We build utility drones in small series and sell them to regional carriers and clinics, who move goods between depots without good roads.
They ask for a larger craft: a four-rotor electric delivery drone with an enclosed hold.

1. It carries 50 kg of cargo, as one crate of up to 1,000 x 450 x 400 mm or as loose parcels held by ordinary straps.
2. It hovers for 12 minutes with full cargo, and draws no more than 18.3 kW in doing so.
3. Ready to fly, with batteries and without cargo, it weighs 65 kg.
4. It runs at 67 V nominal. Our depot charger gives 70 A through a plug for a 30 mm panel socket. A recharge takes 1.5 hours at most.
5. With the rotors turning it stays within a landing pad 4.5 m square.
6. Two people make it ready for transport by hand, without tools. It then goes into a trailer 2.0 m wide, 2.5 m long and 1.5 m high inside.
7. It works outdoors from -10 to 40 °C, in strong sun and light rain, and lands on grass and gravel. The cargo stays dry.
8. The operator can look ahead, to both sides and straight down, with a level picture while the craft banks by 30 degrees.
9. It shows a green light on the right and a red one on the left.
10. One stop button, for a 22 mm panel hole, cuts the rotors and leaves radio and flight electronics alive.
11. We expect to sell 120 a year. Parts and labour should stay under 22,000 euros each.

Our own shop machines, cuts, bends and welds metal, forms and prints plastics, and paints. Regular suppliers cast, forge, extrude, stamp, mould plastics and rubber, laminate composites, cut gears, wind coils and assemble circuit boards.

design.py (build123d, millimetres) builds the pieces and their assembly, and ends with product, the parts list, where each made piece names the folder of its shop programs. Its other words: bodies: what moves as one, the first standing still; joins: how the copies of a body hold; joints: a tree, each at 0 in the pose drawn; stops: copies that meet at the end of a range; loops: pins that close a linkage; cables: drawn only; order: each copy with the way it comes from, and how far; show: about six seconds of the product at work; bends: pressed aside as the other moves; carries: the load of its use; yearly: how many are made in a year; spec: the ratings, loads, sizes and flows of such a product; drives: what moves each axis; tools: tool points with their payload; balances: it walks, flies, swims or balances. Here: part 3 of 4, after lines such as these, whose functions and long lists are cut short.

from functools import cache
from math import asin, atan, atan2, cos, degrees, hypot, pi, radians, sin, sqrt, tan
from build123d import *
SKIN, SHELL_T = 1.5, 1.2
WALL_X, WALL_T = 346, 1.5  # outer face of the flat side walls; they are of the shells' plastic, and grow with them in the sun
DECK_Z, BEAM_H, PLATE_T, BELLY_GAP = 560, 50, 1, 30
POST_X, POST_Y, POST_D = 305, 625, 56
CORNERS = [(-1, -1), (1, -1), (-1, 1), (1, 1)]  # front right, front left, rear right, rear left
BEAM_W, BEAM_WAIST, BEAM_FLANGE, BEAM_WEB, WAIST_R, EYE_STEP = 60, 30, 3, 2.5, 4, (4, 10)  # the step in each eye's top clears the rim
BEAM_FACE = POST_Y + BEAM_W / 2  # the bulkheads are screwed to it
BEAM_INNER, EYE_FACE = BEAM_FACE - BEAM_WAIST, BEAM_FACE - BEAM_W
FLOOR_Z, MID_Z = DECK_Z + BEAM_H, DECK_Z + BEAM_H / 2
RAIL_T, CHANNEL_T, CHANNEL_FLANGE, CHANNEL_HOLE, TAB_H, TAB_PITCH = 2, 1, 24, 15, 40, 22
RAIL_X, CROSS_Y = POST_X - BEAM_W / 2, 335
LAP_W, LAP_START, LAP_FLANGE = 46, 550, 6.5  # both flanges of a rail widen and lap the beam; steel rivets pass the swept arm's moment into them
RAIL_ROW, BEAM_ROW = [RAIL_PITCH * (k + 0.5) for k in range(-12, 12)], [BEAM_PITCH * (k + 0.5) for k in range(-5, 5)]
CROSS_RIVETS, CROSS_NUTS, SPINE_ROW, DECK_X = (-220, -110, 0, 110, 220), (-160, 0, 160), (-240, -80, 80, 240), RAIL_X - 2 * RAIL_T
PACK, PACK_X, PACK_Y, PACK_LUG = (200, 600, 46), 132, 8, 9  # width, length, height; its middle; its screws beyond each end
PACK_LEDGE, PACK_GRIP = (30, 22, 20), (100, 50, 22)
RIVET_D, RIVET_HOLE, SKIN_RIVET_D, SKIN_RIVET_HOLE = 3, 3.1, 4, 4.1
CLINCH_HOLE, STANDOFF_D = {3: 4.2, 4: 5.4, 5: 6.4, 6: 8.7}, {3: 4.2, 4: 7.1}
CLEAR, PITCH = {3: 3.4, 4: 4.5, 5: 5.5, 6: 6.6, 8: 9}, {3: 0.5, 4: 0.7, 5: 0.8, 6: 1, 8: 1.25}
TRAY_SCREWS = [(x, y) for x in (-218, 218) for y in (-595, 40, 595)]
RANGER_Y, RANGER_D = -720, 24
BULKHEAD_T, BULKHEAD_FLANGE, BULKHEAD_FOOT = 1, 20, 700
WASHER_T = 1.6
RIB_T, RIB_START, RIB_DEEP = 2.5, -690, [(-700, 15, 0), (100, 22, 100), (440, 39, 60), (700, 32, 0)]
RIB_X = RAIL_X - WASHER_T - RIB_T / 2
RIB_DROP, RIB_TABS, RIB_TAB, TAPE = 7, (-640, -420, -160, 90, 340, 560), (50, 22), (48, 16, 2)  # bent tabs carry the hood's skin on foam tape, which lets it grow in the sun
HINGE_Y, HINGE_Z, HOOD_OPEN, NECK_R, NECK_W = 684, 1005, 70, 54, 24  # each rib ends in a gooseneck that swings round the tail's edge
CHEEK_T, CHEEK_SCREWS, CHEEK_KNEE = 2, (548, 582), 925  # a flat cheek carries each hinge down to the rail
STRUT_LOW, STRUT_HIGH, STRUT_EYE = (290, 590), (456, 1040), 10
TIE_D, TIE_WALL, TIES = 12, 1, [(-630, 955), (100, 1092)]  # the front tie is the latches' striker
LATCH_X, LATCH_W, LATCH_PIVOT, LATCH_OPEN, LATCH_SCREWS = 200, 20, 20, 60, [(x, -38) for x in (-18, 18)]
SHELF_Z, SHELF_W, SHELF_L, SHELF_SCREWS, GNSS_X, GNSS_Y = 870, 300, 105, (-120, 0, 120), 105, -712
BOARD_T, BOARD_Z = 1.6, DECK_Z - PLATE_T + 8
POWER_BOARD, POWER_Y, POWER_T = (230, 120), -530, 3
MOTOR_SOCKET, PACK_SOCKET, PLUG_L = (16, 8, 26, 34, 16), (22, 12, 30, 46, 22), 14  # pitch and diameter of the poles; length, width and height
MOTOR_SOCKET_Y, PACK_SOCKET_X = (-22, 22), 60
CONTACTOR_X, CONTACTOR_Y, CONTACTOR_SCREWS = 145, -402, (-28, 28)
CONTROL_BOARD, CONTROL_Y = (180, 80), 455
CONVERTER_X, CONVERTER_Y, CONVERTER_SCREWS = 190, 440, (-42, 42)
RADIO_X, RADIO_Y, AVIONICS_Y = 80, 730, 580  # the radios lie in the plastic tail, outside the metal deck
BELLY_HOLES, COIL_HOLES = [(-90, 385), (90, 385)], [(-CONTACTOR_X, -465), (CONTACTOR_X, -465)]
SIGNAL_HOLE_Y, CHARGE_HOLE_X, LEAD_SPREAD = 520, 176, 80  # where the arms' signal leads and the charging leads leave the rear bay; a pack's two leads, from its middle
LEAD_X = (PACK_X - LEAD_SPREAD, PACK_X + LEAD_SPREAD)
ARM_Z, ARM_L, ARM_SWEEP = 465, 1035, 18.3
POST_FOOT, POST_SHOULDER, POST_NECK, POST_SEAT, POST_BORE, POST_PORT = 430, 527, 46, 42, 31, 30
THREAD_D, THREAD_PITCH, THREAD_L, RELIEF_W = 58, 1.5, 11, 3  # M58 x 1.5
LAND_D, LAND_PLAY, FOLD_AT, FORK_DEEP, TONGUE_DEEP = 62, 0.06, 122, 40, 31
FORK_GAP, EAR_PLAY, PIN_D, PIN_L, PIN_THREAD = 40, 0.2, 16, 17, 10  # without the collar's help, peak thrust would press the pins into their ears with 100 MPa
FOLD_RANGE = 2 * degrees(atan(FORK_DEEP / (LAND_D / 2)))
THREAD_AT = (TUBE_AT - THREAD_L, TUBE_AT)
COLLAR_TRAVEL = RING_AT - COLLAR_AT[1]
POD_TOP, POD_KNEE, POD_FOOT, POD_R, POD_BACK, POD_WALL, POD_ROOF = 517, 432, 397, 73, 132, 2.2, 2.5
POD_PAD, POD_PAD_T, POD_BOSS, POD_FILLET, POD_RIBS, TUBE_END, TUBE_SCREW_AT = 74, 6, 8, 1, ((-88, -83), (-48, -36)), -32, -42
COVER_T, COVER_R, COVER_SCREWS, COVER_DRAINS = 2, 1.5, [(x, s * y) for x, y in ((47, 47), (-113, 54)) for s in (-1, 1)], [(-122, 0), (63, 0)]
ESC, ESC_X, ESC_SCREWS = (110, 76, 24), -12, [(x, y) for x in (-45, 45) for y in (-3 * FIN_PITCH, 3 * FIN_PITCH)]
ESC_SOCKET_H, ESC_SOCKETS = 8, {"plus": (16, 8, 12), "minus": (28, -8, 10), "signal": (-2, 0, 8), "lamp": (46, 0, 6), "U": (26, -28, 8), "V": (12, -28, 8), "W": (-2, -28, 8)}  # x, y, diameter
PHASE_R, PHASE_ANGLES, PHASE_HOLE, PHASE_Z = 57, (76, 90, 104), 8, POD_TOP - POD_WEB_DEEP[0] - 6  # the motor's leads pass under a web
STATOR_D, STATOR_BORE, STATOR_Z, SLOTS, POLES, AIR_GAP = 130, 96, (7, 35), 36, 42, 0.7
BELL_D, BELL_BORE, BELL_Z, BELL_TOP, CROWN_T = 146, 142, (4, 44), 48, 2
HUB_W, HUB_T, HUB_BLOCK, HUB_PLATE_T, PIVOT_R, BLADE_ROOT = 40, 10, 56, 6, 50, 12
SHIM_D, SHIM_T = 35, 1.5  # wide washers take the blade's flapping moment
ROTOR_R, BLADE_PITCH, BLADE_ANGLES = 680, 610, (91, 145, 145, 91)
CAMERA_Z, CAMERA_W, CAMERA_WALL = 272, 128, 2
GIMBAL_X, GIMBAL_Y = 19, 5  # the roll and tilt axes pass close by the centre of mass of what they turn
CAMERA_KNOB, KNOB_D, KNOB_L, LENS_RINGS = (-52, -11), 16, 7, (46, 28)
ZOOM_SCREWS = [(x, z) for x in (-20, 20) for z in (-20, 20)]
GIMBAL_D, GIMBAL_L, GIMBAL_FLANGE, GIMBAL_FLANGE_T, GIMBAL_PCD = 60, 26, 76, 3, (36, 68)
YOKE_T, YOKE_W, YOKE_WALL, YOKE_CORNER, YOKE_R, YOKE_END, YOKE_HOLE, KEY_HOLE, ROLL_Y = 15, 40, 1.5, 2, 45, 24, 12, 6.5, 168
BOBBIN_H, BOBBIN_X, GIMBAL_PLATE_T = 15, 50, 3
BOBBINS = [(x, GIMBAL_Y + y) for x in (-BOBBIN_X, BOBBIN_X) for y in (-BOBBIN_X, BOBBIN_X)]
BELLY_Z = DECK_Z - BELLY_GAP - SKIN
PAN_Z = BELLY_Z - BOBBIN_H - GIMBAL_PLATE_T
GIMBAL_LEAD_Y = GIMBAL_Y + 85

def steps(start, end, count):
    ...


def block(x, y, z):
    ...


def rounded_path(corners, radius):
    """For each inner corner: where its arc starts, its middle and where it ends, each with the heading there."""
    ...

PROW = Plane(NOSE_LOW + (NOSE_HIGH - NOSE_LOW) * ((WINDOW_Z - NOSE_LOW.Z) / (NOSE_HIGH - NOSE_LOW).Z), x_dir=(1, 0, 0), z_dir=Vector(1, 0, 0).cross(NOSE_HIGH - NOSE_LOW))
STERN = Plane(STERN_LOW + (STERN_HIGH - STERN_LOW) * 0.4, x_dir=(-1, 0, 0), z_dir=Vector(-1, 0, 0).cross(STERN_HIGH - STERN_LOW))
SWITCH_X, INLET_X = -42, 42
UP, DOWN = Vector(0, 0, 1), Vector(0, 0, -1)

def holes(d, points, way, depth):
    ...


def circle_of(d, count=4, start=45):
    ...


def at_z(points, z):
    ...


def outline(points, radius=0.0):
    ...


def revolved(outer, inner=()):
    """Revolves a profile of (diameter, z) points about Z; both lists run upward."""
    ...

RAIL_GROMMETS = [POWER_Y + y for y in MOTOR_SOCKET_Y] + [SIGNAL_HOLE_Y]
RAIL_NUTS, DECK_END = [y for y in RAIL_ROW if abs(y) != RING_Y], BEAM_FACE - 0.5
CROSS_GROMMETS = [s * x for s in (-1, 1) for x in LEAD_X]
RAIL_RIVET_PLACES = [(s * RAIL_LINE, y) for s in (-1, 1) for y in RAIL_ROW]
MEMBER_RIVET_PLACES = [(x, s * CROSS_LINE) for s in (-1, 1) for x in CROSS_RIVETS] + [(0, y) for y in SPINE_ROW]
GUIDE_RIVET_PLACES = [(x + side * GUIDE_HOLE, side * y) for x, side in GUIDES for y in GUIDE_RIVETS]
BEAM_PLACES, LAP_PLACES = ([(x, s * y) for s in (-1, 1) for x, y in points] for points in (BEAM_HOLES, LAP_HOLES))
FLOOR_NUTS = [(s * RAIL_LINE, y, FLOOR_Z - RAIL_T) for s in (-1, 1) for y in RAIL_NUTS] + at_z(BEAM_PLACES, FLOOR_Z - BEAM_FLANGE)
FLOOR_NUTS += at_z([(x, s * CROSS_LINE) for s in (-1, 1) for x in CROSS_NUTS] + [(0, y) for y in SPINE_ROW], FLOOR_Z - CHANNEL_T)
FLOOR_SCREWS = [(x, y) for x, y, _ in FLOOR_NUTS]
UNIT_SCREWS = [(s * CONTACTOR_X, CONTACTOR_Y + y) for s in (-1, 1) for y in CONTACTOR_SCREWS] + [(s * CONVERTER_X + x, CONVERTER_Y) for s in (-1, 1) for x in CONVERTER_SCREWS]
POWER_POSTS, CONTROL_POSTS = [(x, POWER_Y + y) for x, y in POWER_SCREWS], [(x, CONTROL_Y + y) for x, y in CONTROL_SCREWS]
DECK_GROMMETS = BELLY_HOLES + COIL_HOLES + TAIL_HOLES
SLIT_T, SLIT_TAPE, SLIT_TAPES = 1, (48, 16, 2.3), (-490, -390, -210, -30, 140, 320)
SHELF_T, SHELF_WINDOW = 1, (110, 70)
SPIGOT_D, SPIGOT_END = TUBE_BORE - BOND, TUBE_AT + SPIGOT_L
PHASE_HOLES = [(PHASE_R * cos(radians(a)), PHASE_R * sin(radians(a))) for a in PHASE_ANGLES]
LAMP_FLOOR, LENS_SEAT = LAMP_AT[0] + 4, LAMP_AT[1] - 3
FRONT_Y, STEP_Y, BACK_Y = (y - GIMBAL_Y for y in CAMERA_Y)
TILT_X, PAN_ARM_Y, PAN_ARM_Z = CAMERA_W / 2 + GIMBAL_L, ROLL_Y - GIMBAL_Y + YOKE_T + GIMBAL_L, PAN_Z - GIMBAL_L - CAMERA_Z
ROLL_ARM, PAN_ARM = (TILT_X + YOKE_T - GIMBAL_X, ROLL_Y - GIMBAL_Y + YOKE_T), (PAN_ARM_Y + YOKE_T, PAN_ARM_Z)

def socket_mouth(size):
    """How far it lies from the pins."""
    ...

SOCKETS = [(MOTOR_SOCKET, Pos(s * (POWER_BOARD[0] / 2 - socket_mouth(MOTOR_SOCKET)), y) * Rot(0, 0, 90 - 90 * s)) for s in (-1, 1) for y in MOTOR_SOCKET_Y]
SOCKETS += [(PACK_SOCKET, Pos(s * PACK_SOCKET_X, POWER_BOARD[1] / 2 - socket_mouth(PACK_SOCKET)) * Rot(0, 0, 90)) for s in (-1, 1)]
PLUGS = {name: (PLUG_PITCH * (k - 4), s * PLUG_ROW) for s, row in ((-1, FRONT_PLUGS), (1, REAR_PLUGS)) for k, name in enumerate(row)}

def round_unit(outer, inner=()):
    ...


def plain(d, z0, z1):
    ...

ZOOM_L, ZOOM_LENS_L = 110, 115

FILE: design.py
def make_zoom_block():
    with BuildPart() as zoom:
        back = BACK_Y - CAMERA_WALL
        add(block((-28, 28), (back - ZOOM_L, back), (-32, 32)))
        add(Solid.make_cylinder(27, ZOOM_LENS_L, Plane((0, back - ZOOM_L, 0), z_dir=(0, -1, 0))))
        for k, d in enumerate(LENS_RINGS, 1):
            holes(d, [(0, back - ZOOM_L - ZOOM_LENS_L, 0)], (0, 1, 0), 3 * k)
        holes(3, [(x, back, z) for x, z in ZOOM_SCREWS], (0, -1, 0), 8)
    return zoom.part


LATCH_BACK = -BEAM_FACE - TIES[0][0]


def make_latch_case():
    """About the striker's axis, X."""
    with BuildPart() as case:
        with BuildSketch(Plane.YZ):
            add(outline([(LATCH_BACK, -55), (38, -55), (38, 2), (12, 8), (6.5, 0), (6.5, -TIE_D / 2), (-6.5, -TIE_D / 2), (-6.5, 0), (-12, 8), (LATCH_BACK, -10)]))
        extrude(amount=LATCH_W / 2, both=True)
        add(block((-2.1, 2.1), (-20, 40), (-45, 20)), mode=Mode.SUBTRACT)
        add(block((-25, 25), (LATCH_BACK, LATCH_BACK + 6), (-48, -28)))
        add(Solid.make_cylinder(2.97, 6, Plane((-3, 0, -LATCH_PIVOT), z_dir=(1, 0, 0))))
        holes(4, [(x, LATCH_BACK, z) for x, z in LATCH_SCREWS], (0, 1, 0), 6)
    return case.part


def make_latch_claw():
    """Its nose is a ramp that draws the hood down on its seals."""
    catch = TIE_D / 2 + 0.1
    with BuildPart() as claw:
        with BuildSketch(Plane.YZ):
            add(outline([(-6, -26), (4, -28), (18, -14), (18, 8), (12, 15), (-14, 15), (-17, 12), (-1, catch), (9, catch), (9, -9), (-6, -14)]))
            with Locations((0, -LATCH_PIVOT)):
                Circle(3, mode=Mode.SUBTRACT)
        extrude(amount=2, both=True)
    return claw.part


def swung(point, angle):
    """Where a point (y, z) of the hood lies when it is open by angle."""
    y, z, a = point[0] - HINGE_Y, point[1] - HINGE_Z, radians(angle)
    return HINGE_Y + y * cos(a) + z * sin(a), HINGE_Z - y * sin(a) + z * cos(a)


STRUT_SHUT, STRUT_OPEN = (Vector(0, *swung(STRUT_HIGH, angle)) - Vector(0, *STRUT_LOW) for angle in (0, HOOD_OPEN))
STRUT_STROKE, STRUT_CAP = STRUT_OPEN.length - STRUT_SHUT.length, STRUT_SHUT.length - 55


def strut_eye(z):
    add(Solid.make_cylinder(8, STRUT_EYE - EAR_PLAY, Plane(((EAR_PLAY - STRUT_EYE) / 2, 0, z), z_dir=(1, 0, 0))))
    holes(6.1, [(-STRUT_EYE, 0, z)], (1, 0, 0), 2 * STRUT_EYE)


def make_strut_tube():
    with BuildPart() as tube:
        revolved([*plain(8, 5, 40), *plain(18, 40, STRUT_CAP + 10)], [(0, 5), (0, 47), *plain(16, 47, STRUT_CAP), *plain(8.06, STRUT_CAP, STRUT_CAP + 10)])
        strut_eye(0)
    return tube.part


def make_strut_rod():
    piston = STRUT_CAP - STRUT_STROKE
    with BuildPart() as rod:
        revolved([*plain(15.94, piston - 10, piston), *plain(8, piston, STRUT_SHUT.length - 5)])
        strut_eye(STRUT_SHUT.length)
    return rod.part


def make_tie_down():
    with BuildPart() as ring:
        revolved([*plain(6, -10, 0), (17, 0), (12, 6)])
        add(Solid.make_torus(12, 3, Plane((0, 0, 17), z_dir=(1, 0, 0))))
    return ring.part


# ---- Standard parts
CAP_HEAD, BUTTON_HEAD = {4: (7, 3), 5: (8.5, 4), 6: (10, 5), 8: (13, 6)}, {3: (5.7, 2), 4: (7.6, 2.5), 5: (9.5, 3), 6: (10.5, 4), 8: (14, 5)}  # across the head and its key
CLINCH_BODY, NUT = {4: (7.9, 2), 5: (8.7, 2), 6: (11, 4)}, {4: (7, 5), 5: (8, 6), 6: (10, 7)}


def screw(d, length, head, key):
    with BuildPart() as part:
        revolved([(0.8 * d, -length), (d, 0.1 * d - length), (d, 0), *head])
        with BuildSketch(Plane.XY.offset(head[-1][1])):
            RegularPolygon(key / 2, 6, major_radius=False)
        extrude(amount=-0.4 * d, mode=Mode.SUBTRACT)
    return part.part


def cap_screw(d, length):
    across, key = CAP_HEAD[d]
    return screw(d, length, [(across, 0), (across, 0.9 * d), (0.9 * across, d)], key)


def button_screw(d, length):
    across, key = BUTTON_HEAD[d]
    return screw(d, length, [(across, 0), (across, 0.08 * d), (0.85 * across, 0.3 * d), (0.65 * across, 0.55 * d)], key)


def rivet(grip, d=RIVET_D):
    across, high = 1.75 * d, 0.6 * d
    return round_unit([(across / 3, -grip - high), (across, -grip), *plain(d, -grip, 0), (across, 0), (across / 3, high)])


def clinch_nut(d):
    across, high = CLINCH_BODY[d]
    return round_unit([*plain(CLINCH_HOLE[d], -0.9, 0), *plain(across, 0, high)], plain(d, -0.9, high))


def lock_nut(d):
    with BuildPart() as nut:
        with BuildSketch():
            RegularPolygon(NUT[d][0] / 2, 6, major_radius=False)
            Circle(d / 2, mode=Mode.SUBTRACT)
        extrude(amount=NUT[d][1])
    return nut.part


def ring(outer, inner, z0, z1):
    return round_unit(plain(outer, z0, z1), plain(inner, z0, z1))


# ---- Where the pieces stand
SIDES, ARMS = (-1, 1), (1, 2, 3, 4)  # right and left; front right, front left, rear right, rear left
SPIN = (1, -1, -1, 1)  # anticlockwise from above, or clockwise
X, Y = Vector(1, 0, 0), Vector(0, 1, 0)


def facing(point, way, x_dir=None):
    """The place of a piece whose Z points along way."""
    return Plane(point, x_dir, way).location if x_dir else Plane(point, z_dir=way).location


OUTWARD = [Vector(sx * cos(radians(ARM_SWEEP)), sy * sin(radians(ARM_SWEEP)), 0) for sx, sy in CORNERS]
POSTS = [facing((sx * POST_X, sy * POST_Y, 0), UP, out) for (sx, sy), out in zip(CORNERS, OUTWARD)]
TUBES = [post * facing((0, 0, ARM_Z), X, UP) for post in POSTS]
PODS = [post * Pos(ARM_L, 0, 0) for post in POSTS]
LAMPS = [pod * facing((0, 0, ARM_Z), X, UP) for pod in PODS]
MOTORS = [pod * Pos(0, 0, POD_TOP) for pod in PODS]
ROTORS = [Pos(motor.position) * Rot(0, 0, angle) for motor, angle in zip(MOTORS, BLADE_ANGLES)]
BLADE_Z, COVER_Z = BELL_TOP + HUB_T + SHIM_T + BLADE_ROOT / 2, POD_FOOT - COVER_T
PLATE_Z, TURNED = DECK_Z - PLATE_T, Rot(0, 0, 180)
CAMERA, PIVOT = (Pos(x, GIMBAL_Y, CAMERA_Z) for x in (0, GIMBAL_X))
GIMBALS = [facing((GIMBAL_X, GIMBAL_Y, PAN_Z), DOWN, X), PIVOT * facing((0, PAN_ARM_Y, 0), -Y, X), CAMERA * facing((TILT_X, 0, 0), -X, Y)]  # pan, roll, tilt
CAMERA_FACE = CAMERA * facing((0, FRONT_Y, 0), -Y, X)
LATCHES = [Pos(s * LATCH_X, *TIES[0]) for s in SIDES]
STRUT_X = RAIL_X + WASHER_T + STRUT_EYE / 2
STRUTS = [facing((s * STRUT_X, *STRUT_HIGH), -STRUT_SHUT, X) for s in SIDES]  # rod downward
# The hinges, the struts' feet and the struts' heads: (y, z), and x of the screw's head, of the nut and of each washer's inner face
HOOD_PIVOTS = [((HINGE_Y, HINGE_Z), RIB_X - RIB_T / 2, RAIL_X + CHEEK_T, [RAIL_X - WASHER_T]), (STRUT_LOW, STRUT_X + STRUT_EYE / 2, RAIL_X - RAIL_T, [RAIL_X]),
               (STRUT_HIGH, STRUT_X + STRUT_EYE / 2, RIB_X - RIB_T / 2, [RAIL_X - WASHER_T, RAIL_X])]
SOCKET_PLACES = [Pos(0, POWER_Y, BOARD_Z + POWER_T) * place for _, place in SOCKETS]
YOKES = [(PIVOT * facing((0, 0, 0), X, Y), *PAN_ARM), (PIVOT, *ROLL_ARM)]
CONTROLLER, GEL, RADIO, CONVERTER, CONTACTOR = (90, 54, 22), (80, 44, 4), (60, 40, 16), (70, 50, 22), (44, 50, 45)
STOP_L, NOSE_CAMERA_L, GNSS_H, RANGER_H = 40, 36, 16, 22

# ---- Electrics
# 67 V rail: two 18-cell packs in parallel, 75.6 V full and 59.4 V late in a flight, when a loaded hover takes 154 A from each and a burst of peak thrust 330 A. Each pack has
#   its 250 A fuse and management board, and feeds the distribution board by 35 mm2 leads through its own 250 A contactor, which precharges it, and a 250 A plug.
#   Four smaller keyed sockets feed the motor controllers by 16 mm2 leads (77 A in hover, 165 A peak). They have no fuse: the craft can't fly on three rotors.
# Charging: the inlet in the tail reaches each pack's management board by a cable of its own, with two 6 mm2 cores for 35 A, a data pair and the main switch's pair.
#   The main switch beside it wakes both packs or shuts them off, so the craft is loaded and latched first.
# 12 V rail: two converters of 10 A, fed from the packs ahead of the contactors and joined by fuses and diodes on the control board. Each contactor's coil has its own
#   fuse and its own contact of the stop button, and nothing else can drop it; the button cuts the rotors and leaves the avionics alive. Latches, gimbal and nose camera are fused apart.
# 5 V rails: a 2 A regulator for each of the flight controller's two supplies, either of which runs it and its radios; a third for the antennas and the rangefinder, each with its fuse.
# Each rotor motor: three phase leads from its controller, which has its own PWM and telemetry lead, with no supply in it, and feeds its lamp with 12 V; no brake or encoder.
# Two CAN lines, each terminated in the units at its ends: right antenna to rangefinder, and left antenna to nose camera. The flight controller taps each by a short stub.
# Gimbal: one 12 V and serial cable, passed on by each motor's slip ring; drivers and encoders are in the motors. Latches: motor and switch by one cable each, from an H-bridge.
# The leads end in keyed plugs, the control board's in its XH, PHD and VH sockets. Only the distribution board's are drawn, and not the ring lugs or the braided sleeve round each arm's leads


def lead(d, finish, *corners):
    """A cable along straight runs between corners, each (body, point) or a point of the frame, with bends of 3.4 diameters."""
    bodies, points = zip(*((c[0], Vector(c[1])) if len(tuple(c)) == 2 else ("frame", Vector(c)) for c in corners))
    way = [(bodies[0], points[0], (points[1] - points[0]).normalized())]
    for body, bend in zip(bodies[1:], rounded_path(points, 3.4 * d)):
        for point, heading in bend if bend[0][1].get_angle(bend[2][1]) > 20 else bend[1:2]:
            if (point - way[-1][1]).length > d / 2:
                way.append((body, point, heading))
    way.append((bodies[-1], points[-1], (points[-1] - points[-2]).normalized()))
    return {"d": d, "finish": finish, "through": [[body, [round(v, 2) for v in point], [round(v, 4) for v in heading]] for body, point, heading in way]}


def on(place, *point):
    return (place * Pos(*point)).position


RED, BLACK, GREY = "red rubber", "black rubber", "grey rubber"
PLUG_Z, LOOP_Z, BELLY_LANE = BOARD_Z + BOARD_T + 7, FLOOR_Z + 36, DECK_Z - 16
ESC_PLUGS = {name: (ESC_X + x, y, POD_FOOT + ESC[2] + ESC_SOCKET_H) for name, (x, y, _) in ESC_SOCKETS.items()}
ARM_LANES = {"signal": (-11, -8.2), "plus": (-4.7, -2), "minus": (3.6, 6.3)}  # outward in the post, and upward in the arm
SLACK_WAVES, SLACK_SWING = 10, 17


def from_plug(name, rise=22):
    x, y = PLUGS[name]
    return [(x, CONTROL_Y + y, PLUG_Z), (x, CONTROL_Y + y, PLUG_Z + rise)]


def pole(n, sign, beyond=0):
    """Where the plus or minus lead leaves the plug in a socket of the distribution board."""
    size = SOCKETS[n][0]
    return on(SOCKET_PLACES[n], socket_mouth(size) + PLUG_L + beyond, sign * size[0] / 2, size[4] / 2)


def through_arm(k, name):
    """Down the post and through the fold, one above the other. In the tube they lie in waves, which pay out 60 when the pod's cover is lowered."""
    (out, up), (x, y, z) = ARM_LANES[name], ESC_PLUGS[name]
    fixed = [(out, 0, POST_SHOULDER + 10), (out, 0, ARM_Z + up - 2), (POST_D, 0, ARM_Z + up - 2), (FOLD_AT - FORK_DEEP - 10, 0, ARM_Z + up), (FOLD_AT - TONGUE_DEEP, 0, ARM_Z + up)]
    waves = [(at, SLACK_SWING * (-1) ** n * (0 < n <= SLACK_WAVES), ARM_Z + up) for n, at in enumerate(steps(SPIGOT_END, ARM_L + TUBE_END - 60, SLACK_WAVES + 1))]
    moving = [(FOLD_AT + TONGUE_DEEP, 0, ARM_Z + up), *waves, (ARM_L + x, y, ARM_Z + up), (ARM_L + x, y, z)]
    return [on(POSTS[k], *p) for p in fixed] + [(f"arm {k + 1}", on(POSTS[k], *p)) for p in moving]

def arm_cables(k):
    (sx, sy), arm, cables = CORNERS[k], f"arm {k + 1}", []
    hole_y, down_y, socket = POWER_Y + MOTOR_SOCKET_Y[sy > 0], sy * (POST_Y - 73), 2 * (sx > 0) + (sy > 0)
    for sign, name, finish in ((1, "plus", RED), (-1, "minus", BLACK)):
        o = 4.3 * sign * sx
        start = [pole(socket, sign), pole(socket, sign, 36), (sx * 225, hole_y + o, MID_Z)]
        if sy < 0:
            loop = [(sx * POST_X, hole_y + o, MID_Z), (sx * POST_X, hole_y + o, LOOP_Z + o), (sx * POST_X, -POST_Y - o, LOOP_Z + o), (sx * POST_X, -POST_Y - o, FLOOR_Z - 30)]
        else:
            x = sx * (POST_X + 4 - o)
            loop = [(x, hole_y + o, MID_Z), (x, down_y, MID_Z), (x, down_y, LOOP_Z), (x - 4 * sx, POST_Y, LOOP_Z), (x - 4 * sx, POST_Y, FLOOR_Z - 10)]
        cables.append(lead(8, finish, *start, *loop, *through_arm(k, name)))
    x, y = PLUGS[f"motor {k + 1}"]
    z, lane = MID_Z + 2.5 * sy, sx * (POST_X - 14)
    start = [*from_plug(f"motor {k + 1}"), (x, SIGNAL_HOLE_Y, z + 8), (sx * 200, SIGNAL_HOLE_Y, z), (lane, SIGNAL_HOLE_Y, z)]
    back = [(lane, 470, DECK_Z + 5), (lane, -POST_Y + 42, DECK_Z + 5)] if sy < 0 else [(lane, POST_Y - 42, z)]
    loop = [(lane, sy * (POST_Y - 42), LOOP_Z - 16), on(POSTS[k], ARM_LANES["signal"][0], 0, LOOP_Z - 16)]
    cables.append(lead(4, GREY, *start, *back, *loop, *through_arm(k, "signal")))
    for (x, y), phase, finish in zip(PHASE_HOLES, "UVW", (RED, BLACK, "yellow rubber")):
        plug = ESC_PLUGS[phase]
        cables.append(lead(5.5, finish, *((arm, on(PODS[k], *p)) for p in ((x, y, POD_TOP + STATOR_Z[0] - 4.5), (x, y, PHASE_Z), (*plug[:2], PHASE_Z), plug))))
    plug = ESC_PLUGS["lamp"]
    cables.append(lead(2.5, GREY, *((arm, on(PODS[k], *p)) for p in (plug, (*plug[:2], ARM_Z), (LAMP_FLOOR + 1, 0, ARM_Z)))))
    return cables


def by_belly(name, s, lane, ahead):
    """From a front plug of the control board down through the lower plate, and forward under it."""
    (x, y), (dx, dy) = BELLY_HOLES[s > 0], circle_of(10, 5, 90)[lane]
    return [*from_plug(name), (x + dx, y + dy, PLUG_Z + 22), (x + dx, y + dy, BELLY_LANE), (s * (80 + 8 * lane), 300, BELLY_LANE), (s * (80 + 8 * lane), ahead, BELLY_LANE)]


def side_cables(s):
    side, (inner, outer) = "left" if s > 0 else "right", (s * x for x in LEAD_X)
    lug_y, plug_y, socket = PACK_Y - (PACK[1] + PACK_LEDGE[1]) / 2 - 6, PACK_Y + (PACK[1] + PACK_LEDGE[1]) / 2 + 8, 4 + (s > 0)
    reach, latch_z, unit_z, stud_z = CONTACTOR[1] / 2, TIES[0][1] - 55, DECK_Z + 14, DECK_Z + CONTACTOR[2] - 8
    radio_x, radio_z, charge_x = s * (RADIO_X - 3), BELLY_Z + SKIN + RADIO[2] / 2, s * CHARGE_HOLE_X
    inlet = [STERN.from_local_coords((INLET_X - 6 * s, 0, -STOP_L - run)) for run in (50, 0)]
    cables = [
        lead(11, BLACK, (inner, lug_y, MID_Z), (inner, -CROSS_Y - 20, MID_Z), pole(socket, -1, 50) + DOWN * 5, pole(socket, -1)),
        lead(11, RED, (outer, lug_y - 2, MID_Z), (outer, -CROSS_Y - 15, MID_Z), (outer, CONTACTOR_Y, stud_z), (s * (CONTACTOR_X + reach), CONTACTOR_Y, stud_z)),
        lead(11, RED, (s * (CONTACTOR_X - reach), CONTACTOR_Y, stud_z), (pole(socket, 1).X, CONTACTOR_Y, stud_z), pole(socket, 1)),
        lead(5, BLACK, (outer + 5 * s, plug_y, MID_Z), (outer + 5 * s, CROSS_Y + 25, MID_Z), (outer, CONVERTER_Y - 45, unit_z), (outer, CONVERTER_Y - CONVERTER[1] / 2, unit_z)),
        lead(10, "orange rubber", (outer - 3 * s, plug_y, MID_Z + 1), (outer - 3 * s, CROSS_Y + 15, MID_Z + 1), (outer - 3 * s, CONVERTER_Y - 40, MID_Z + 12), (charge_x, SIGNAL_HOLE_Y + 20, MID_Z + 12),
             (charge_x, BEAM_INNER, MID_Z), (charge_x, RADIO_Y - 20, MID_Z), (charge_x, RADIO_Y - 20, inlet[0].Z), *inlet),
        lead(4, RED, *from_plug(f"supply {side}"), (s * 170, CONTROL_Y + 50, PLUG_Z + 22), (s * 170, CONVERTER_Y + CONVERTER[1] / 2, unit_z)),
        lead(3, GREY, *by_belly(f"coil {side}", s, 4, -380), (*COIL_HOLES[s > 0], BELLY_LANE), (*COIL_HOLES[s > 0], MID_Z), (s * CONTACTOR_X, CONTACTOR_Y - CONTACTOR[0] / 2, MID_Z)),
        lead(3, GREY, *by_belly(f"latch {side}", s, 3, -600), (s * LATCH_X, -675, BELLY_LANE), (s * LATCH_X, -675, 820), (s * LATCH_X, -635, 820), (s * LATCH_X, -635, latch_z)),
        lead(3, GREY, *by_belly(f"antenna {side}", s, 2, -600), (s * GNSS_X, GNSS_Y, BELLY_LANE), (s * GNSS_X, GNSS_Y, SHELF_Z + SHELF_T)),
        lead(3, GREY, (s * CONTROLLER[0] / 2, AVIONICS_Y - 4, unit_z), (radio_x, AVIONICS_Y - 4, unit_z), (radio_x, AVIONICS_Y - 4, radio_z), (radio_x, RADIO_Y - RADIO[1] / 2, radio_z)),
    ]
    return cables


def in_yoke(body, place, u, v):
    """From one motor's hollow shaft to the next one's."""
    x, y = u - YOKE_T + 9, v - 9
    bow = [Vector(x - YOKE_R, y - YOKE_R) + Vector(YOKE_R / cos(pi / 8), 0).rotate(Axis.Z, angle) for angle in (67.5, 22.5)]
    return lead(2.5, BLACK, *((body, on(place, *p)) for p in ((0, v, 0), (0, y, 0), *bow, (x, 0, 0), (u - YOKE_T, 0, 0))))


GIMBAL_R = GIMBAL_D / 2
CABLES = [cable for k in range(4) for cable in arm_cables(k)] + [cable for s in SIDES for cable in side_cables(s)] + [
    *[lead(4, GREY, *from_plug(name), (x, AVIONICS_Y - 45, PLUG_Z + 22), (x, AVIONICS_Y - 45, DECK_Z + 9), (x, AVIONICS_Y - CONTROLLER[1] / 2, DECK_Z + 9)) for name, (x, _) in PLUGS.items() if "flight" in name],
    lead(3, GREY, *(STERN.from_local_coords((x, y, -STOP_L - run)) for x, y, run in ((SWITCH_X, 0, 0), (SWITCH_X, 0, 20), (INLET_X, -10, 20), (INLET_X, -10, 0)))),
    lead(3, GREY, *from_plug("stop", 16), *at_z([(-RADIO_X - 4, AVIONICS_Y + 4)], PLUG_Z + 16), *at_z([(-RADIO_X - 4, AVIONICS_Y + 4), (-RADIO_X - 4, 670), (0, 690)], BELLY_LANE), (0, 690, 770),
         STERN.from_local_coords((0, 0, -STOP_L - 50)), STERN.from_local_coords((0, 0, -STOP_L))),
    lead(3, GREY, *by_belly("rangefinder", -1, 1, -600), (-60, RANGER_Y, BELLY_LANE), (-20, RANGER_Y, BELLY_LANE)),
    lead(3, GREY, *by_belly("nose camera", 1, 1, -600), (40, -690, BELLY_LANE), (40, -690, 690), PROW.from_local_coords((0, 0, -NOSE_CAMERA_L - 50)), PROW.from_local_coords((0, 0, -NOSE_CAMERA_L))),
    lead(3, BLACK, *by_belly("gimbal", 1, 0, 230), (GIMBAL_X, GIMBAL_LEAD_Y, BELLY_LANE), (GIMBAL_X, GIMBAL_LEAD_Y, PAN_Z - 5), (GIMBAL_X, GIMBAL_Y + GIMBAL_R, PAN_Z - 5)),
    in_yoke("pan arm", *YOKES[0]),
    in_yoke("roll arm", *YOKES[1]),
    lead(2.5, BLACK, *(("camera", on(CAMERA, x, 0, 0)) for x in (CAMERA_W / 2, 28))),
]


# ---- The product
def copies(name, count, first=1):
    return [f"{name}-{first + k}" for k in range(count)]


def of_arm(name, k, each=1):
    return copies(name, each, each * (k - 1) + 1)


def put(names, way=UP, travel=80):
    return {"put": [names] if isinstance(names, str) else names, "from": list(way), "travel": travel}


def put_by(names, *path):
    return {"put": [names] if isinstance(names, str) else names, "path": [list(move) for move in path]}


def made(material, finish, *names):
    return {name: {"folder": name.lower().replace(" ", "_"), "material": material, "finish": finish} for name in names}


def unit(name, finish, grams, material="aluminium 6061-T6", **more):
    return {"bought": name, "finish": finish, "material": material, "grams": grams, **more}


def thread(d, points, way, depth, male=False, pitch=None):
    return [{"male": male, "d": d, "pitch": pitch or PITCH[d], "from": list(p), "to": list(Vector(p) + Vector(way) * depth)} for p in points]


SILVER, SATIN, BARE, SHEET, BAR = "#d3d2d0 paint", "#19191b paint", "aluminium", "aluminium 5052-H32", "aluminium 6061-T6"
GIMBAL_MOTOR, LATCH, STRUT = "gimbal motor 60 mm 12 V 0.4 N m with encoder, driver and slip ring", "rotary latch actuator with reversible worm gear motor 12 V, position switch and hand release", "gas strut 18/8, 250 stroke, 70 N"
MOTOR_KIT, STOP = "frameless outrunner motor 13028, 36N42P, 67 V, 22 N m, 9 kW peak", "stop button 22 mm, latching, two normally closed contacts, 24 V 6 A"
RIVETS = {"Rail rivet": (PLATE_T + RAIL_T, SKIN_RIVET_D), "Beam rivet": (PLATE_T + BEAM_FLANGE, SKIN_RIVET_D), "Upper lap rivet": (LAP_FLANGE, SKIN_RIVET_D), "Lower lap rivet": (PLATE_T + LAP_FLANGE, SKIN_RIVET_D),
          "Deck rivet": (2 * PLATE_T, RIVET_D), "Tab rivet": (RAIL_T + CHANNEL_T, RIVET_D), "Spine rivet": (2 * CHANNEL_T, RIVET_D), "Wall rivet": (WALL_T + BULKHEAD_T, RIVET_D)}  # grip and diameter
PIECES = {
    **made("ASA", SILVER, "Centre strip", "Left shoulder", "Right shoulder", "Prow panel", "Left shell", "Right shell", "Nose", "Tail", "Side wall"),
    **made("ASA", "#1c1c1e plastic", "Chassis tray", "Chassis rim", "Seam strip", "Nose cleat", "Tail cleat"),
    **made("ABS", "#060606 plastic", "Slit insert", "Window bezel"),
    **made("acrylic", "clear", "Nose window"),
    **made(SHEET, SATIN, "Gimbal plate", "Camera front"),
    **made(SHEET, BARE, "Lower plate", "Battery hatch", "Right rail", "Left rail", "Cross member", "Spine", "Battery guide", "Front bulkhead", "Rear bulkhead", "Antenna shelf", "Right hood rib", "Left hood rib",
           "Hinge cheek", "Button plate"),
    **made("aluminium 6063-T6", "#c6c3c0 paint", "Pod cover"),
    **made(BAR, BARE, "Cross beam", "Hood tie", "Stator carrier", "Inner spacer", "Outer spacer"),
    **made(BAR, SATIN, "Post", "Arm stub", "Stop ring", "Skid", "Motor bell", "Lamp housing", "Lens barrel", "Pan arm", "Roll arm"),
    **made("aluminium 7075-T6", "#55565a paint", "Propeller hub"),
    **made("aluminium 7075-T6", SATIN, "Hub plate"),
    "Arm root": {**made(BAR, BARE, "Arm root")["Arm root"], "threads": thread(THREAD_D, [(0, 0, THREAD_AT[0])], UP, THREAD_L, True, THREAD_PITCH)},
    "Lock collar": {**made(BAR, SATIN, "Lock collar")["Lock collar"], "threads": thread(THREAD_D, [(0, 0, THREAD_AT[0])], UP, THREAD_L, False, THREAD_PITCH)},
    **made("aluminium A356", "#c6c3c0 paint", "Motor pod"),
    **made("stainless steel 303", "stainless steel", "Motor shaft", "Fold pin"),
    "Collar pawl": {"folder": "collar_pawl", "material": "stainless spring steel 301", "finish": "stainless steel", "flexible": True},
    **made("rubber EPDM", "black rubber", "Hood seal"),
    **made("PA12", "#222224 plastic", "Camera housing", "Lead guide"),
    **made("FR4", "green", "Distribution board", "Control board", "Lamp board"),
    "Green lens": {"folder": "lamp_lens", "material": "acrylic", "finish": "#45f030 plastic"},
    "Red lens": {"folder": "lamp_lens", "material": "acrylic", "finish": "#e8251c plastic"},
    "Arm tube": unit("roll-wrapped carbon tube 54 x 50, cut and drilled", "#242426 plastic", 420, "carbon fibre"),
    "CCW blade": unit("carbon propeller blade 54 x 24 inch with a bronze bush in its eye, anticlockwise", "#2b2b2d plastic", 200, "carbon fibre"),
    "CW blade": unit("carbon propeller blade 54 x 24 inch with a bronze bush in its eye, clockwise", "#2b2b2d plastic", 200, "carbon fibre"),
    "Stator": unit(MOTOR_KIT, "copper", 1250, "electrical steel M270-35A"),
    "Magnet ring": unit(MOTOR_KIT, "steel", 435, "mild steel S235"),
    **{f"Bearing {which} ring": {"bought": "BEARING 6004-2RS C3", "finish": "steel", "material": "bearing steel 100Cr6"} for which in ("inner", "outer")},
    "Thrust washer": unit("heavy washer DIN 6340 M8, 8.4 x 23 x 4, tempered to 350 HV", "zinc steel", 11, "steel C45"),
    "Motor controller": unit("potted field-oriented motor controller IP67, 100 V, 150 V surge, 100 A, 200 A peak, with isolated PWM input, telemetry and 12 V lamp output", "black plastic", 260,
                             threads=thread(3, at_z(ESC_SCREWS, 0), UP, 6)),
    **{f"{side} battery": unit(f"lithium battery pack 18S 67 V 35 Ah in a hard case, plus on the {side.lower()}, with protection and balancing board, wake and charge inputs, thermistors, 250 A, 50 A and 5 A fuses",
                               "#30343a plastic", 11500, "PC") for side in ("Right", "Left")},
    "Contactor": unit("sealed contactor with precharge, 250 A, 600 A peak, coil 12 V 2 W", "black plastic", 220, "PBT-GF30"),
    "Converter": unit("DC converter 48-100 V to 12 V 10 A", "aluminium", 110),
    "Flight controller": unit("flight controller 5 V 3 W with two supply inputs, two CAN ports, three inertial units and barometer", "#d06a1e plastic", 90),
    "Gel pad": unit("self-adhesive silicone gel damping pad 80 x 44 x 4", "blue rubber", 15, "silicone"),
    "Radio": unit("telemetry radio 5 V 2 W with chip antenna", "black plastic", 35, "ABS"),
    "GNSS antenna": unit("satellite receiver with compass, 5 V, CAN with 120 ohm terminator", "white plastic", 45, "ASA"),
    "Rangefinder": unit("laser rangefinder 5 V, CAN with 120 ohm terminator", "black plastic", 20, "ABS"),
    "Nose camera": unit("obstacle camera 12 V 2 W, CAN with 120 ohm terminator", "black plastic", 30, "ABS"),
    "Power socket": unit("keyed two-pole socket, 8 mm contacts, 150 A, 300 A peak", "yellow plastic", 22, "PA6"),
    "Power plug": unit("keyed two-pole plug, 8 mm contacts, 150 A, 300 A peak", "yellow plastic", 22, "PA6"),
    "Pack socket": unit("keyed two-pole socket, 12 mm contacts, 250 A, 500 A peak", "yellow plastic", 40, "PA6"),
    "Pack plug": unit("keyed two-pole plug, 12 mm contacts, 250 A, 500 A peak", "yellow plastic", 40, "PA6"),
    "Main switch": unit("key switch 22 mm, two poles, 24 V 1 A", "black plastic", 30, "PA6", threads=thread(22, [(0, 0, 0)], DOWN, 12, True, 1)),
    "Charging inlet": unit("keyed panel socket 30 mm with cap, IP67, 100 V 70 A, six signal contacts", "black plastic", 50, "PA6", threads=thread(30, [(0, 0, 0)], DOWN, 12, True, 1.5)),
    "Inlet nut": unit("panel nut M30 x 1.5", "black plastic", 4, "PA6", threads=thread(30, [(0, 0, 0)], UP, 5, False, 1.5)),
    "Stop button": unit(STOP, "red plastic", 30, "PA6", threads=thread(22, [(0, 0, 0)], DOWN, 12, True, 1)),
    **{name: unit("panel nut M22 x 1", "black plastic", 3, "PA6", threads=thread(22, [(0, 0, 0)], UP, 5, False, 1)) for name in ("Stop button nut", "Switch nut")},
    "Beam grommet": unit("grommet 19 bore for a 24 hole in a 2.5 mm wall", "black rubber", 2, "rubber EPDM"),
    "Rail grommet": unit("grommet 19 bore for a 24 hole in 2 mm sheet", "black rubber", 2, "rubber EPDM"),
    "Grommet": unit("grommet 19 bore for a 24 hole in 1 mm sheet", "black rubber", 2, "rubber EPDM"),
    "Phase grommet": unit("sealing grommet 5.5 bore for an 8 hole in a 2.5 mm wall", "black rubber", 0.4, "rubber EPDM"),
    "Blade washer": unit("phenolic thrust washer 13.2 x 35 x 1.5", "black plastic", 1.7, "phenolic laminate"),
    "Blade sleeve": unit("ground spacer sleeve 13 x 8.1 x 15", "stainless steel", 9.5, "stainless steel 420"),
    "Tube cap": unit("ribbed plug for box tube 40 x 15", "black plastic", 2, "LDPE"),
    **{name: unit("double-sided acrylic foam tape {} x {} x {}".format(*size), "grey foam", 1.2, "foam") for name, size in (("Rib tape", TAPE), ("Slit tape", SLIT_TAPE))},
    "Gimbal stator": unit(GIMBAL_MOTOR, SATIN, 90, threads=thread(3, at_z(circle_of(GIMBAL_PCD[0]), 0), UP, 7)),
    "Gimbal rotor": unit(GIMBAL_MOTOR, SATIN, 90, threads=thread(3, at_z(circle_of(GIMBAL_PCD[0]), GIMBAL_L), DOWN, 7)),
    "Bobbin": unit("rubber bobbin mount 15 x 15, M4 studs", "black rubber", 7, "rubber NR", threads=thread(4, [(0, 0, 0)], UP, 10, True) + thread(4, [(0, 0, -BOBBIN_H)], DOWN, 10, True)),
    "Zoom block": unit("zoom block camera 12 V 5 W with inertial unit and video transmitter", "black plastic", 280, "ABS", threads=thread(3, [(x, BACK_Y - CAMERA_WALL, z) for x, z in ZOOM_SCREWS], -Y, 8)),
    "Lens glass": unit("glass disc 72 x 2", "clear", 20, "glass"),
    "Latch case": unit(LATCH, "black plastic", 110, "PA6-GF30", threads=thread(4, [(x, LATCH_BACK, z) for x, z in LATCH_SCREWS], Y, 6)),
    "Latch claw": unit(LATCH, "stainless steel", 18, "stainless steel 304"),
    "Strut tube": unit(STRUT, "black paint", 190, "mild steel S235"),
    "Strut rod": unit(STRUT, "chrome", 120, "steel C45"),
    "Tie-down ring": unit("eye bolt M6", "stainless steel", 25, "stainless steel 304", threads=thread(6, [(0, 0, 0)], DOWN, 10, True)),
    **{name: {"bought": f"RIVET {d}x{grip}", "material": SHEET, "finish": BARE} for name, (grip, d) in RIVETS.items() if "lap" not in name},
    **{name: {"bought": f"RIVET {d}x{grip}", "material": "cold-heading steel C10C", "finish": "zinc steel"} for name, (grip, d) in RIVETS.items() if "lap" in name},
    **{name: {"bought": standard} for name, standard in {
        "Floor nut": "CLINCH M5", "Unit nut": "CLINCH M4", "Pack nut": "CLINCH M5", "Ring nut": "CLINCH M6", "Tray standoff": f"STANDOFF M4x{BELLY_GAP}", "Board standoff": "STANDOFF M3x8",
        "Pivot washer": "NYLON M6", "Pivot nut": "ISO7040 M6", "Cheek nut": "ISO7040 M5", "Shelf nut": "ISO10511 M4", "Bobbin nut": "ISO10511 M4"}.items()},
    # Every screw in a tapped hole is set with medium threadlocker, which is listed as a join only where it turns with a rotor
    **{name: {"bought": standard, "finish": "blackened steel"} for name, standard in {
        "Web screw": "ISO7380 M6x12", "Tray screw": "ISO7380 M4x10", "Post screw": "ISO4762 M6x14", "Skid screw": "ISO4026 M6x12", "Pack screw": "ISO4762 M5x8", "Unit screw": "ISO7380 M4x8",
        "Board screw": "ISO7380 M3x6", "Floor screw": "ISO7380 M5x8", "Bulkhead screw": "ISO7380 M5x10", "Cheek screw": "ISO7380 M5x12", "Shelf screw": "ISO7380 M4x8", "Latch screw": "ISO7380 M4x6",
        "Hinge screw": "ISO4762 M6x16", "Strut screw": "ISO4762 M6x25", "Motor screw": "ISO4762 M6x16", "Shaft screw": "ISO4762 M8x16", "Hub screw": "ISO4762 M6x40", "Blade screw": "ISO7380 M8x30",
        "Tube screw": "ISO4762 M5x10", "Root screw": "ISO7380 M5x8", "Cover screw": "ISO7380 M4x10", "Controller screw": "ISO7380 M3x6", "Lamp screw": "ISO7380 M3x5", "Stator screw": "ISO7380 M3x8", "Flange screw": "ISO7380 M3x6",
        "Pawl screw": "ISO7380 M3x6", "Camera screw": "TAPPING 2.9x9.5", "Zoom screw": "ISO7380 M3x8"}.items()},
}

BLADES = {k: of_arm("CCW blade" if SPIN[k - 1] > 0 else "CW blade", (k + 1) // 2, 2) for k in ARMS}
LENSES = {k: f"{'Green' if k % 2 else 'Red'} lens-{(k + 1) // 2}" for k in ARMS}
BODIES, JOINS, JOINTS, STOPS, DRIVES = {"frame": ["Lower plate-1"]}, [], [], [], []
for k, post, out, rotor in zip(ARMS, POSTS, OUTWARD, ROTORS):
    one = lambda *names: [f"{name}-{k}" for name in names]
    BODIES[f"arm {k}"] = one("Arm root", "Arm tube", "Stop ring", "Root screw", "Motor pod", "Tube screw", "Pod cover", "Motor controller", "Lamp housing", "Lamp board", "Stator carrier", "Stator", "Outer spacer") + [
        LENSES[k], *of_arm("Cover screw", k, 4), *of_arm("Controller screw", k, 4), *of_arm("Lamp screw", k, 2), *of_arm("Motor screw", k, 4), *of_arm("Phase grommet", k, 3), *of_arm("Bearing outer ring", k, 2)]
    BODIES[f"collar {k}"] = one("Lock collar")
    BODIES[f"rotor {k}"] = one("Motor shaft", "Motor bell", "Magnet ring", "Inner spacer", "Thrust washer", "Shaft screw", "Propeller hub", "Hub plate") + [
        *BLADES[k], *of_arm("Bearing inner ring", k, 2), *of_arm("Hub screw", k, 4), *of_arm("Blade screw", k, 2), *of_arm("Blade sleeve", k, 2), *of_arm("Blade washer", k, 4)]
    JOINS += [[*one("Arm stub", "Post"), "weld"]] + [[pin, f"Arm stub-{k}", "press"] for pin in of_arm("Fold pin", k, 2)]  # TIG in a jig, bevelled and welded right through the 6 mm wall: 47 MPa at peak thrust
    JOINS += [[*one(a, b), "glue"] for a, b in (("Arm root", "Arm tube"), ("Stop ring", "Arm tube"), ("Arm tube", "Motor pod"), ("Lamp housing", "Motor pod"), ("Stator", "Stator carrier"), ("Magnet ring", "Motor bell"))]
    JOINS += [[*one("Lead guide", "Post"), "glue"], [f"Post-{k}", f"Cross beam-{(k + 1) // 2}", "glue"]]  # retaining compound keeps the post from fretting in its eye
    JOINS += [[LENSES[k], f"Lamp housing-{k}", "glue"]] + [[name, f"Stator carrier-{k}", "press"] for name in of_arm("Bearing outer ring", k, 2)] + [[name, f"Motor shaft-{k}", "press"] for name in of_arm("Bearing inner ring", k, 2)]
    JOINS += [[name, f"Motor shaft-{k}", "glue"] for name in one("Shaft screw") + of_arm("Hub screw", k, 4)] + [[name, f"Propeller hub-{k}", "glue"] for name in of_arm("Blade screw", k, 2)]  # threadlocker
    neighbour = (k + 1) % 4  # the other arm of that side turns its blades out of the way
    hinge = on(post, FOLD_AT, 0, ARM_Z)
    turn_to = lambda n, way: round((degrees(atan2(way.Y, way.X)) - BLADE_ANGLES[n]) * SPIN[n] % 180)
    JOINTS += [
        {"name": f"rotor {k}", "type": "hinge", "on": f"arm {k}", "moves": f"rotor {k}", "at": list(rotor.position), "axis": [0, 0, SPIN[k - 1]]},
        {"name": f"collar {k}", "type": "screw", "on": f"arm {k}", "moves": f"collar {k}", "at": list(hinge), "axis": list(out), "pitch": THREAD_PITCH, "range": [0, COLLAR_TRAVEL / THREAD_PITCH * 360], "comes_out": True},
        # The collar holds the arm straight. For transport the front arm folds back to its stop, the rear arm folds 85 degrees forward to lie outside it, and the two are strapped together
        {"name": f"fold {k}", "type": "hinge", "on": "frame", "moves": f"arm {k}", "at": list(hinge), "axis": [0, 0, 1], "range": [-FOLD_RANGE, FOLD_RANGE], "holds_by": one("Lock collar", "Arm stub"),
         "after": {f"collar {k}": COLLAR_TRAVEL / THREAD_PITCH * 360, f"rotor {k}": turn_to(k - 1, out), f"rotor {neighbour + 1}": turn_to(neighbour, UP.cross(ROTORS[neighbour].position - hinge))}},
    ]
    STOPS += [{"joint": f"fold {k}", "at": s * FOLD_RANGE, "between": one("Arm root", "Arm stub")} for s in SIDES]
    DRIVES.append({"joint": f"rotor {k}", "by": one("Stator", "Magnet ring"), "rated": 22, "peak": 35, "speed": 2300 * 6, "brake": False})  # full load: 305 N and up to 21.4 N m at 1770 rpm; peak: 490 to 530 N
JOINTS.sort(key=lambda joint: not joint["name"].startswith("fold"))

GIMBAL_AXES = [("pan", "frame", "pan arm", UP, [-150, 150], 0.4), ("roll", "pan arm", "roll arm", Y, [-45, 45], 0.4), ("tilt", "roll arm", "camera", X, [-30, 90], 0.4)]
for n, name in enumerate(("Pan arm", "Roll arm"), 1):
    BODIES[name.lower()] = [f"Gimbal rotor-{n}", f"{name}-1", f"Gimbal stator-{n + 1}", *of_arm("Tube cap", n, 2), *of_arm("Flange screw", n, 8)]
    JOINS += [[cap, f"{name}-1", "press"] for cap in of_arm("Tube cap", n, 2)]
BODIES["camera"] = ["Gimbal rotor-3", "Camera housing-1", "Camera front-1", "Lens barrel-1", "Lens glass-1", "Zoom block-1", *copies("Zoom screw", 4), *copies("Camera screw", 8)]
for n, (name, parent, child, axis, travel, peak) in enumerate(GIMBAL_AXES, 1):
    JOINTS.append({"name": name, "type": "hinge", "on": parent, "moves": child, "at": list(PIVOT.position), "axis": list(axis), "range": travel})
    DRIVES.append({"joint": name, "by": [f"Gimbal stator-{n}", f"Gimbal rotor-{n}"], "rated": 0.3, "peak": peak, "speed": 120, "brake": False})

SHOULDERS, PACKS = ["Right shoulder-1", "Left shoulder-1"], ["Right battery-1", "Left battery-1"]
RIBS, TAPES = ["Right hood rib-1", "Left hood rib-1"], copies("Rib tape", 2 * len(RIB_TABS))
BODIES["hood"] = ["Centre strip-1", *SHOULDERS, *RIBS, *TAPES, *copies("Hood tie", 2), *copies("Strut screw", 2, 3), *copies("Pivot nut", 2, 5), *copies("Pivot washer", 4, 5)]
JOINTS.append({"name": "hood", "type": "hinge", "on": "frame", "moves": "hood", "at": [0, HINGE_Y, HINGE_Z], "axis": [-1, 0, 0], "range": [0, HOOD_OPEN], "holds_by": ["Strut tube-1", "Strut rod-1"],
               "after": {"latch 1": LATCH_OPEN, "latch 2": LATCH_OPEN}})
STOPS += [{"joint": "hood", "at": 0, "between": ["Hood tie-1", "Latch case-1"]}, {"joint": "hood", "at": HOOD_OPEN, "between": ["Strut rod-1", "Strut tube-1"]}]
LOOPS = []
for n, s in enumerate(SIDES, 1):
    BODIES.update({f"claw {n}": [f"Latch claw-{n}"], f"rod {n}": [f"Strut rod-{n}"], f"tube {n}": [f"Strut tube-{n}"]})
    JOINTS += [
        {"name": f"latch {n}", "type": "hinge", "on": "frame", "moves": f"claw {n}", "at": [s * LATCH_X, TIES[0][0], TIES[0][1] - LATCH_PIVOT], "axis": [-1, 0, 0], "range": [0, LATCH_OPEN]},
        {"name": f"strut {n}", "type": "hinge", "on": "frame", "moves": f"rod {n}", "at": [s * STRUT_X, *STRUT_LOW], "axis": [-1, 0, 0], "range": [-0.6, STRUT_SHUT.get_angle(STRUT_OPEN)]},  # it first leans forward a little
        {"name": f"stroke {n}", "type": "slide", "on": f"rod {n}", "moves": f"tube {n}", "at": [s * STRUT_X, *STRUT_HIGH], "axis": list(STRUT_SHUT.normalized()), "range": [0, STRUT_STROKE]},
    ]
    LOOPS.append({"between": [f"tube {n}", "hood"], "at": [s * STRUT_X, *STRUT_HIGH], "axis": [1, 0, 0]})
    DRIVES.append({"joint": f"latch {n}", "by": [f"Latch case-{n}", f"Latch claw-{n}"], "rated": 0.5, "peak": 1, "speed": 120})
    wall, shell = f"Side wall-{n}", "Left shell-1" if s > 0 else "Right shell-1"
    JOINS += [[name, wall, "glue"] for name in (shell, f"Hood seal-{n}", f"Nose cleat-{n}", f"Tail cleat-{n}", "Nose-1", "Tail-1")]
    JOINS += [[tape, name, "glue"] for tape in of_arm("Slit tape", n, len(SLIT_TAPES)) for name in (wall, f"Slit insert-{n}")]
    JOINS += [[f"{name} cleat-{n}", f"{name}-1", "glue"] for name in ("Nose", "Tail")] + [[f"Seam strip-{n}", name, "glue"] for name in ("Chassis tray-1", "Chassis rim-1")]
    JOINS += [[RIBS[n - 1], name, "glue"] for name in copies("Hood tie", 2)] + [["Centre strip-1", SHOULDERS[n - 1], "glue"]]
    JOINS += [[tape, name, "glue"] for tape in of_arm("Rib tape", n, len(RIB_TABS)) for name in (RIBS[n - 1], SHOULDERS[n - 1])]
    JOINS += [[f"Radio-{n}", "Chassis tray-1", "glue"], [f"GNSS antenna-{n}", "Antenna shelf-1", "glue"]]  # by foam tape
JOINS += [[a + "-1", b + "-1", "glue"] for a, b in (
    ("Chassis rim", "Chassis tray"), ("Nose", "Chassis rim"), ("Tail", "Chassis rim"), ("Button plate", "Tail"), ("Prow panel", "Nose"), ("Window bezel", "Nose"), ("Nose window", "Nose"), ("Nose camera", "Nose"), ("Rangefinder", "Chassis tray"),
    ("Gel pad", "Lower plate"), ("Flight controller", "Gel pad"), ("Lens barrel", "Camera front"), ("Lens glass", "Lens barrel"))]
RAILS, BEAMS, MEMBERS = ["Right rail-1", "Left rail-1"], copies("Cross beam", 2), copies("Cross member", 2)
NUT_SEATS = [name for names, row in ((RAILS, RAIL_NUTS), (BEAMS, BEAM_ROW), (MEMBERS, CROSS_NUTS), (["Spine-1"], SPINE_ROW)) for name in names for _ in row]
PRESSED = {**dict(zip(copies("Floor nut", len(FLOOR_NUTS)), NUT_SEATS)), **dict(zip(copies("Ring nut", 4), [RAILS[0]] * 2 + [RAILS[1]] * 2))}
UNDER_PLATE = copies("Unit nut", len(UNIT_SCREWS)) + copies("Pack nut", 4) + copies("Tray standoff", len(TRAY_SCREWS + BOBBINS))
BOARD_POSTS = copies("Board standoff", len(POWER_POSTS + CONTROL_POSTS))
JOINS += [[nut, seat, "press"] for nut, seat in PRESSED.items()] + [[name, "Lower plate-1", "press"] for name in UNDER_PLATE + BOARD_POSTS]
BOARD_SOCKETS, BOARD_PLUGS = (copies(f"Power {half}", 4) + copies(f"Pack {half}", 2) for half in ("socket", "plug"))
JOINS += [join for socket, plug in zip(BOARD_SOCKETS, BOARD_PLUGS) for join in ([socket, "Distribution board-1", "solder"], [plug, socket, "press"])]  # a plug holds by its sprung contacts
GROMMET_SEATS = {**dict(zip(copies("Rail grommet", 6), [rail for rail in RAILS for _ in RAIL_GROMMETS])), **dict(zip(copies("Grommet", 8), [member for member in MEMBERS for _ in CROSS_GROMMETS])),
                 **dict(zip(copies("Beam grommet", 2), [BEAMS[1]] * 2))}


def with_nuts(name, open_side):
    """A channel or beam gets its clinch nuts and grommets before it goes in."""
    nuts, grommets = ([copy for copy, seat in seats.items() if seat == name] for seats in (PRESSED, GROMMET_SEATS))
    return {"group": name, "steps": [{"put": [name]}, put_by(nuts, DOWN * 8, open_side * 60)] + [put(grommets, -open_side, 20)] * bool(grommets)}


def arm_steps(k):
    one, out = lambda name: f"{name}-{k}", OUTWARD[k - 1]
    lower, upper = zip(of_arm("Bearing inner ring", k, 2), of_arm("Bearing outer ring", k, 2))
    washers, pins = of_arm("Blade washer", k, 4), of_arm("Fold pin", k, 2)
    return [
        {"group": f"motor {k}", "steps": [{"put": [one("Stator carrier")]}, put(one("Stator")), put(list(upper), DOWN), put([one("Outer spacer"), one("Inner spacer")], DOWN), put(list(lower), DOWN),
                                          put(one("Motor shaft")), put(one("Thrust washer"), DOWN), put(one("Shaft screw"), DOWN)]},
        {"group": f"bell {k}", "steps": [{"put": [one("Motor bell")]}, put(one("Magnet ring"), DOWN)]},
        {"group": f"lamp {k}", "steps": [{"put": [one("Lamp housing")]}, put(one("Lamp board"), out), put(of_arm("Lamp screw", k, 2), out), put(LENSES[k], out)]},
        {"group": f"cover {k}", "steps": [{"put": [one("Pod cover")]}, put(one("Motor controller")), put(of_arm("Controller screw", k, 4), DOWN)]},
        {"group": f"pod {k}", "steps": [{"put": [one("Motor pod")]}, put(of_arm("Phase grommet", k, 3), UP, 20), put(f"@motor {k}"), put(of_arm("Motor screw", k, 4), DOWN, 140), put_by(f"@lamp {k}", out * -35, DOWN * 120), put(f"@bell {k}")]},
        put(one("Arm root"), out), put(pins[0], DOWN, 40), put(pins[1], UP, 40), put(one("Lock collar"), out, 240), put(one("Arm tube"), out, 140), put(one("Stop ring"), out, 750),
        put([one("Root screw"), one("Collar pawl")], DOWN, 30), put(of_arm("Pawl screw", k, 2), DOWN, 30),
        put(f"@pod {k}", out, 120), put(one("Tube screw"), DOWN), put(f"@cover {k}", DOWN), put(of_arm("Cover screw", k, 4), DOWN),
        put(one("Propeller hub")), put(of_arm("Blade sleeve", k, 2)), put(washers[:2]), put(BLADES[k]), put(washers[2:]), put(one("Hub plate")), put(of_arm("Hub screw", k, 4) + of_arm("Blade screw", k, 2)),
    ]


def post_steps(n):
    steps_ = [{"group": f"post {k}", "steps": [{"put": [f"Post-{k}"]}, put(f"Arm stub-{k}", OUTWARD[k - 1]), put(f"Lead guide-{k}", DOWN, 110)]} for k in (n, n + 2)]
    fitted = [step for k in (n, n + 2) for step in (put(f"@post {k}", UP, 100), put(f"Skid screw-{k}", -OUTWARD[k - 1], 30))]
    return [*steps_, {"group": f"skid {n}", "steps": [{"put": [f"Skid-{n}"]}, *fitted]}, put(f"@skid {n}", DOWN, 120)]


def hood_steps(n, s):
    """The hinge, and the strut's head."""
    return [put(f"Pivot washer-{n}", Y, 60), put(f"Hinge screw-{n}", -X * s, 40), put(f"Pivot nut-{n}", X * s, 15),
            *[put(name, -Y, 60) for name in copies("Pivot washer", 2, 2 * n + 3)], put_by(f"Strut screw-{n + 2}", X * s * 27, DOWN * 40, X * s * 100), put(f"Pivot nut-{n + 4}", -X * s, 15)]


ORDER = [
    {"put": ["Lower plate-1"]}, put(UNDER_PLATE, DOWN, 40), put(BOARD_POSTS + copies("Grommet", len(DECK_GROMMETS), 9), UP, 20),
    with_nuts("Spine-1", X), put("@Spine-1"), *[step for name, s in zip(MEMBERS, SIDES) for step in (with_nuts(name, Y * s), put("@" + name))],
    put(copies("Spine rivet", 2), -Y, 20), put(copies("Spine rivet", 2, 3), Y, 20),
    *[step for n, (name, s) in enumerate(zip(RAILS, SIDES)) for step in (with_nuts(name, -X * s), put("@" + name, X * s), put(copies("Tab rivet", 4, 4 * n + 1), X * s, 20))],
    put(copies("Battery guide", 4)), put(copies("Rail rivet", len(RAIL_RIVET_PLACES)) + copies("Deck rivet", len(MEMBER_RIVET_PLACES + GUIDE_RIVET_PLACES)), DOWN, 20),
    *[step for name, s in zip(BEAMS, SIDES) for step in (with_nuts(name, -Y * s), put("@" + name, Y * s))], put(copies("Web screw", 4), X, 60), put(copies("Web screw", 4, 5), -X, 60),
    put(copies("Upper lap rivet", len(LAP_PLACES)), UP, 20), put(copies("Lower lap rivet", len(LAP_PLACES)) + copies("Beam rivet", len(BEAM_PLACES)), DOWN, 20),
    *[step for n, s in enumerate(SIDES) for step in (put(f"Hinge cheek-{n + 1}"), put(copies("Cheek screw", 2, 2 * n + 1), X * s, 30), put_by(copies("Cheek nut", 2, 2 * n + 1), -X * s * 45, UP * 60))],
    *[step for n, s in enumerate(SIDES, 1) for step in (put(f"Pivot washer-{n + 2}", X * s, 30), put([f"Strut tube-{n}", f"Strut rod-{n}"], X * s), put(f"Strut screw-{n}", X * s, 40),
                                                        put_by(f"Pivot nut-{n + 2}", -X * s * 35, UP * 60))],
    {"group": "tray", "steps": [{"put": ["Chassis tray-1"]}, put(["Rangefinder-1", *copies("Radio", 2), *copies("Seam strip", 2)])]}, put("@tray", DOWN), put(copies("Tray screw", len(TRAY_SCREWS)) + copies("Bobbin", 4), DOWN, 30),
    *post_steps(1), *post_steps(2), put_by(copies("Post screw", 4), Y * 25, UP * 80), put_by(copies("Post screw", 4, 5), -Y * 25, UP * 80),
    {"group": "distribution", "steps": [{"put": ["Distribution board-1"]}, put(BOARD_SOCKETS)]}, put("@distribution"), put("Control board-1"), put(copies("Board screw", len(BOARD_POSTS))),
    *[put_by(plug, place.x_axis.direction * 15, UP * 60) for plug, place in zip(BOARD_PLUGS, SOCKET_PLACES)],
    put(copies("Contactor", 2) + copies("Converter", 2) + ["Gel pad-1"]), put(copies("Unit screw", len(UNIT_SCREWS)) + ["Flight controller-1"]),
    put(PACKS), put(copies("Pack screw", 4)), put("Battery hatch-1", UP, 500), put(copies("Floor screw", len(FLOOR_SCREWS)) + copies("Tie-down ring", 4), UP, 30),
    put("Chassis rim-1"),

    {"group": "front wall", "steps": [{"put": ["Front bulkhead-1"]}, put("Antenna shelf-1", -Y), put(copies("Shelf screw", 3), -Y, 20), put(copies("Shelf nut", 3), Y, 20), put(copies("GNSS antenna", 2)),
                                      *[put([f"Latch case-{n}", f"Latch claw-{n}"], Y) for n in (1, 2)], put(copies("Latch screw", 4), -Y, 20)]},
    put("@front wall", UP, 120), put_by("Rear bulkhead-1", Y * 55, UP * 120), put_by(copies("Bulkhead screw", 4), -Y * 14, UP * 90), put_by(copies("Bulkhead screw", 4, 5), Y * 14, UP * 90),
    {"group": "hood", "steps": [{"put": RIBS}, put(copies("Hood tie", 2), X, 600), put(TAPES), put(SHOULDERS), put("Centre strip-1")]},
    {**put_by("@hood", UP * 200), "aside": {f"Latch claw-{n}": [0, 25, 0] for n in (1, 2)}}, *hood_steps(1, -1), *hood_steps(2, 1),
    {"group": "nose", "steps": [{"put": ["Nose-1"]}, put(copies("Nose cleat", 2), Y), put("Nose camera-1", -PROW.z_dir), *[put(f"{name}-1", PROW.z_dir) for name in ("Prow panel", "Window bezel", "Nose window")]]}, put("@nose", -Y, 300),
    {"group": "tail", "steps": [{"put": ["Tail-1"]}, put(copies("Tail cleat", 2), -Y), put("Button plate-1", -STERN.z_dir), put(["Stop button-1", "Main switch-1", "Charging inlet-1"], STERN.z_dir),
                                put(["Stop button nut-1", "Switch nut-1", "Inlet nut-1"], -STERN.z_dir)]}, put("@tail", Y, 300),
    *[step for n, s in enumerate(SIDES, 1) for step in ({"group": f"wall {n}", "steps": [{"put": [f"Side wall-{n}"]}, put(f"Hood seal-{n}", -X * s), put(of_arm("Slit tape", n, len(SLIT_TAPES)), X * s)]}, put_by(f"@wall {n}", X * s * 2, DOWN * 6, X * s * 80),
                                                        put(copies("Wall rivet", 6, 6 * n - 5), X * s, 20), put("Left shell-1" if s > 0 else "Right shell-1", X * s), put(f"Slit insert-{n}", X * s))],
    *[step for k in ARMS for step in arm_steps(k)],
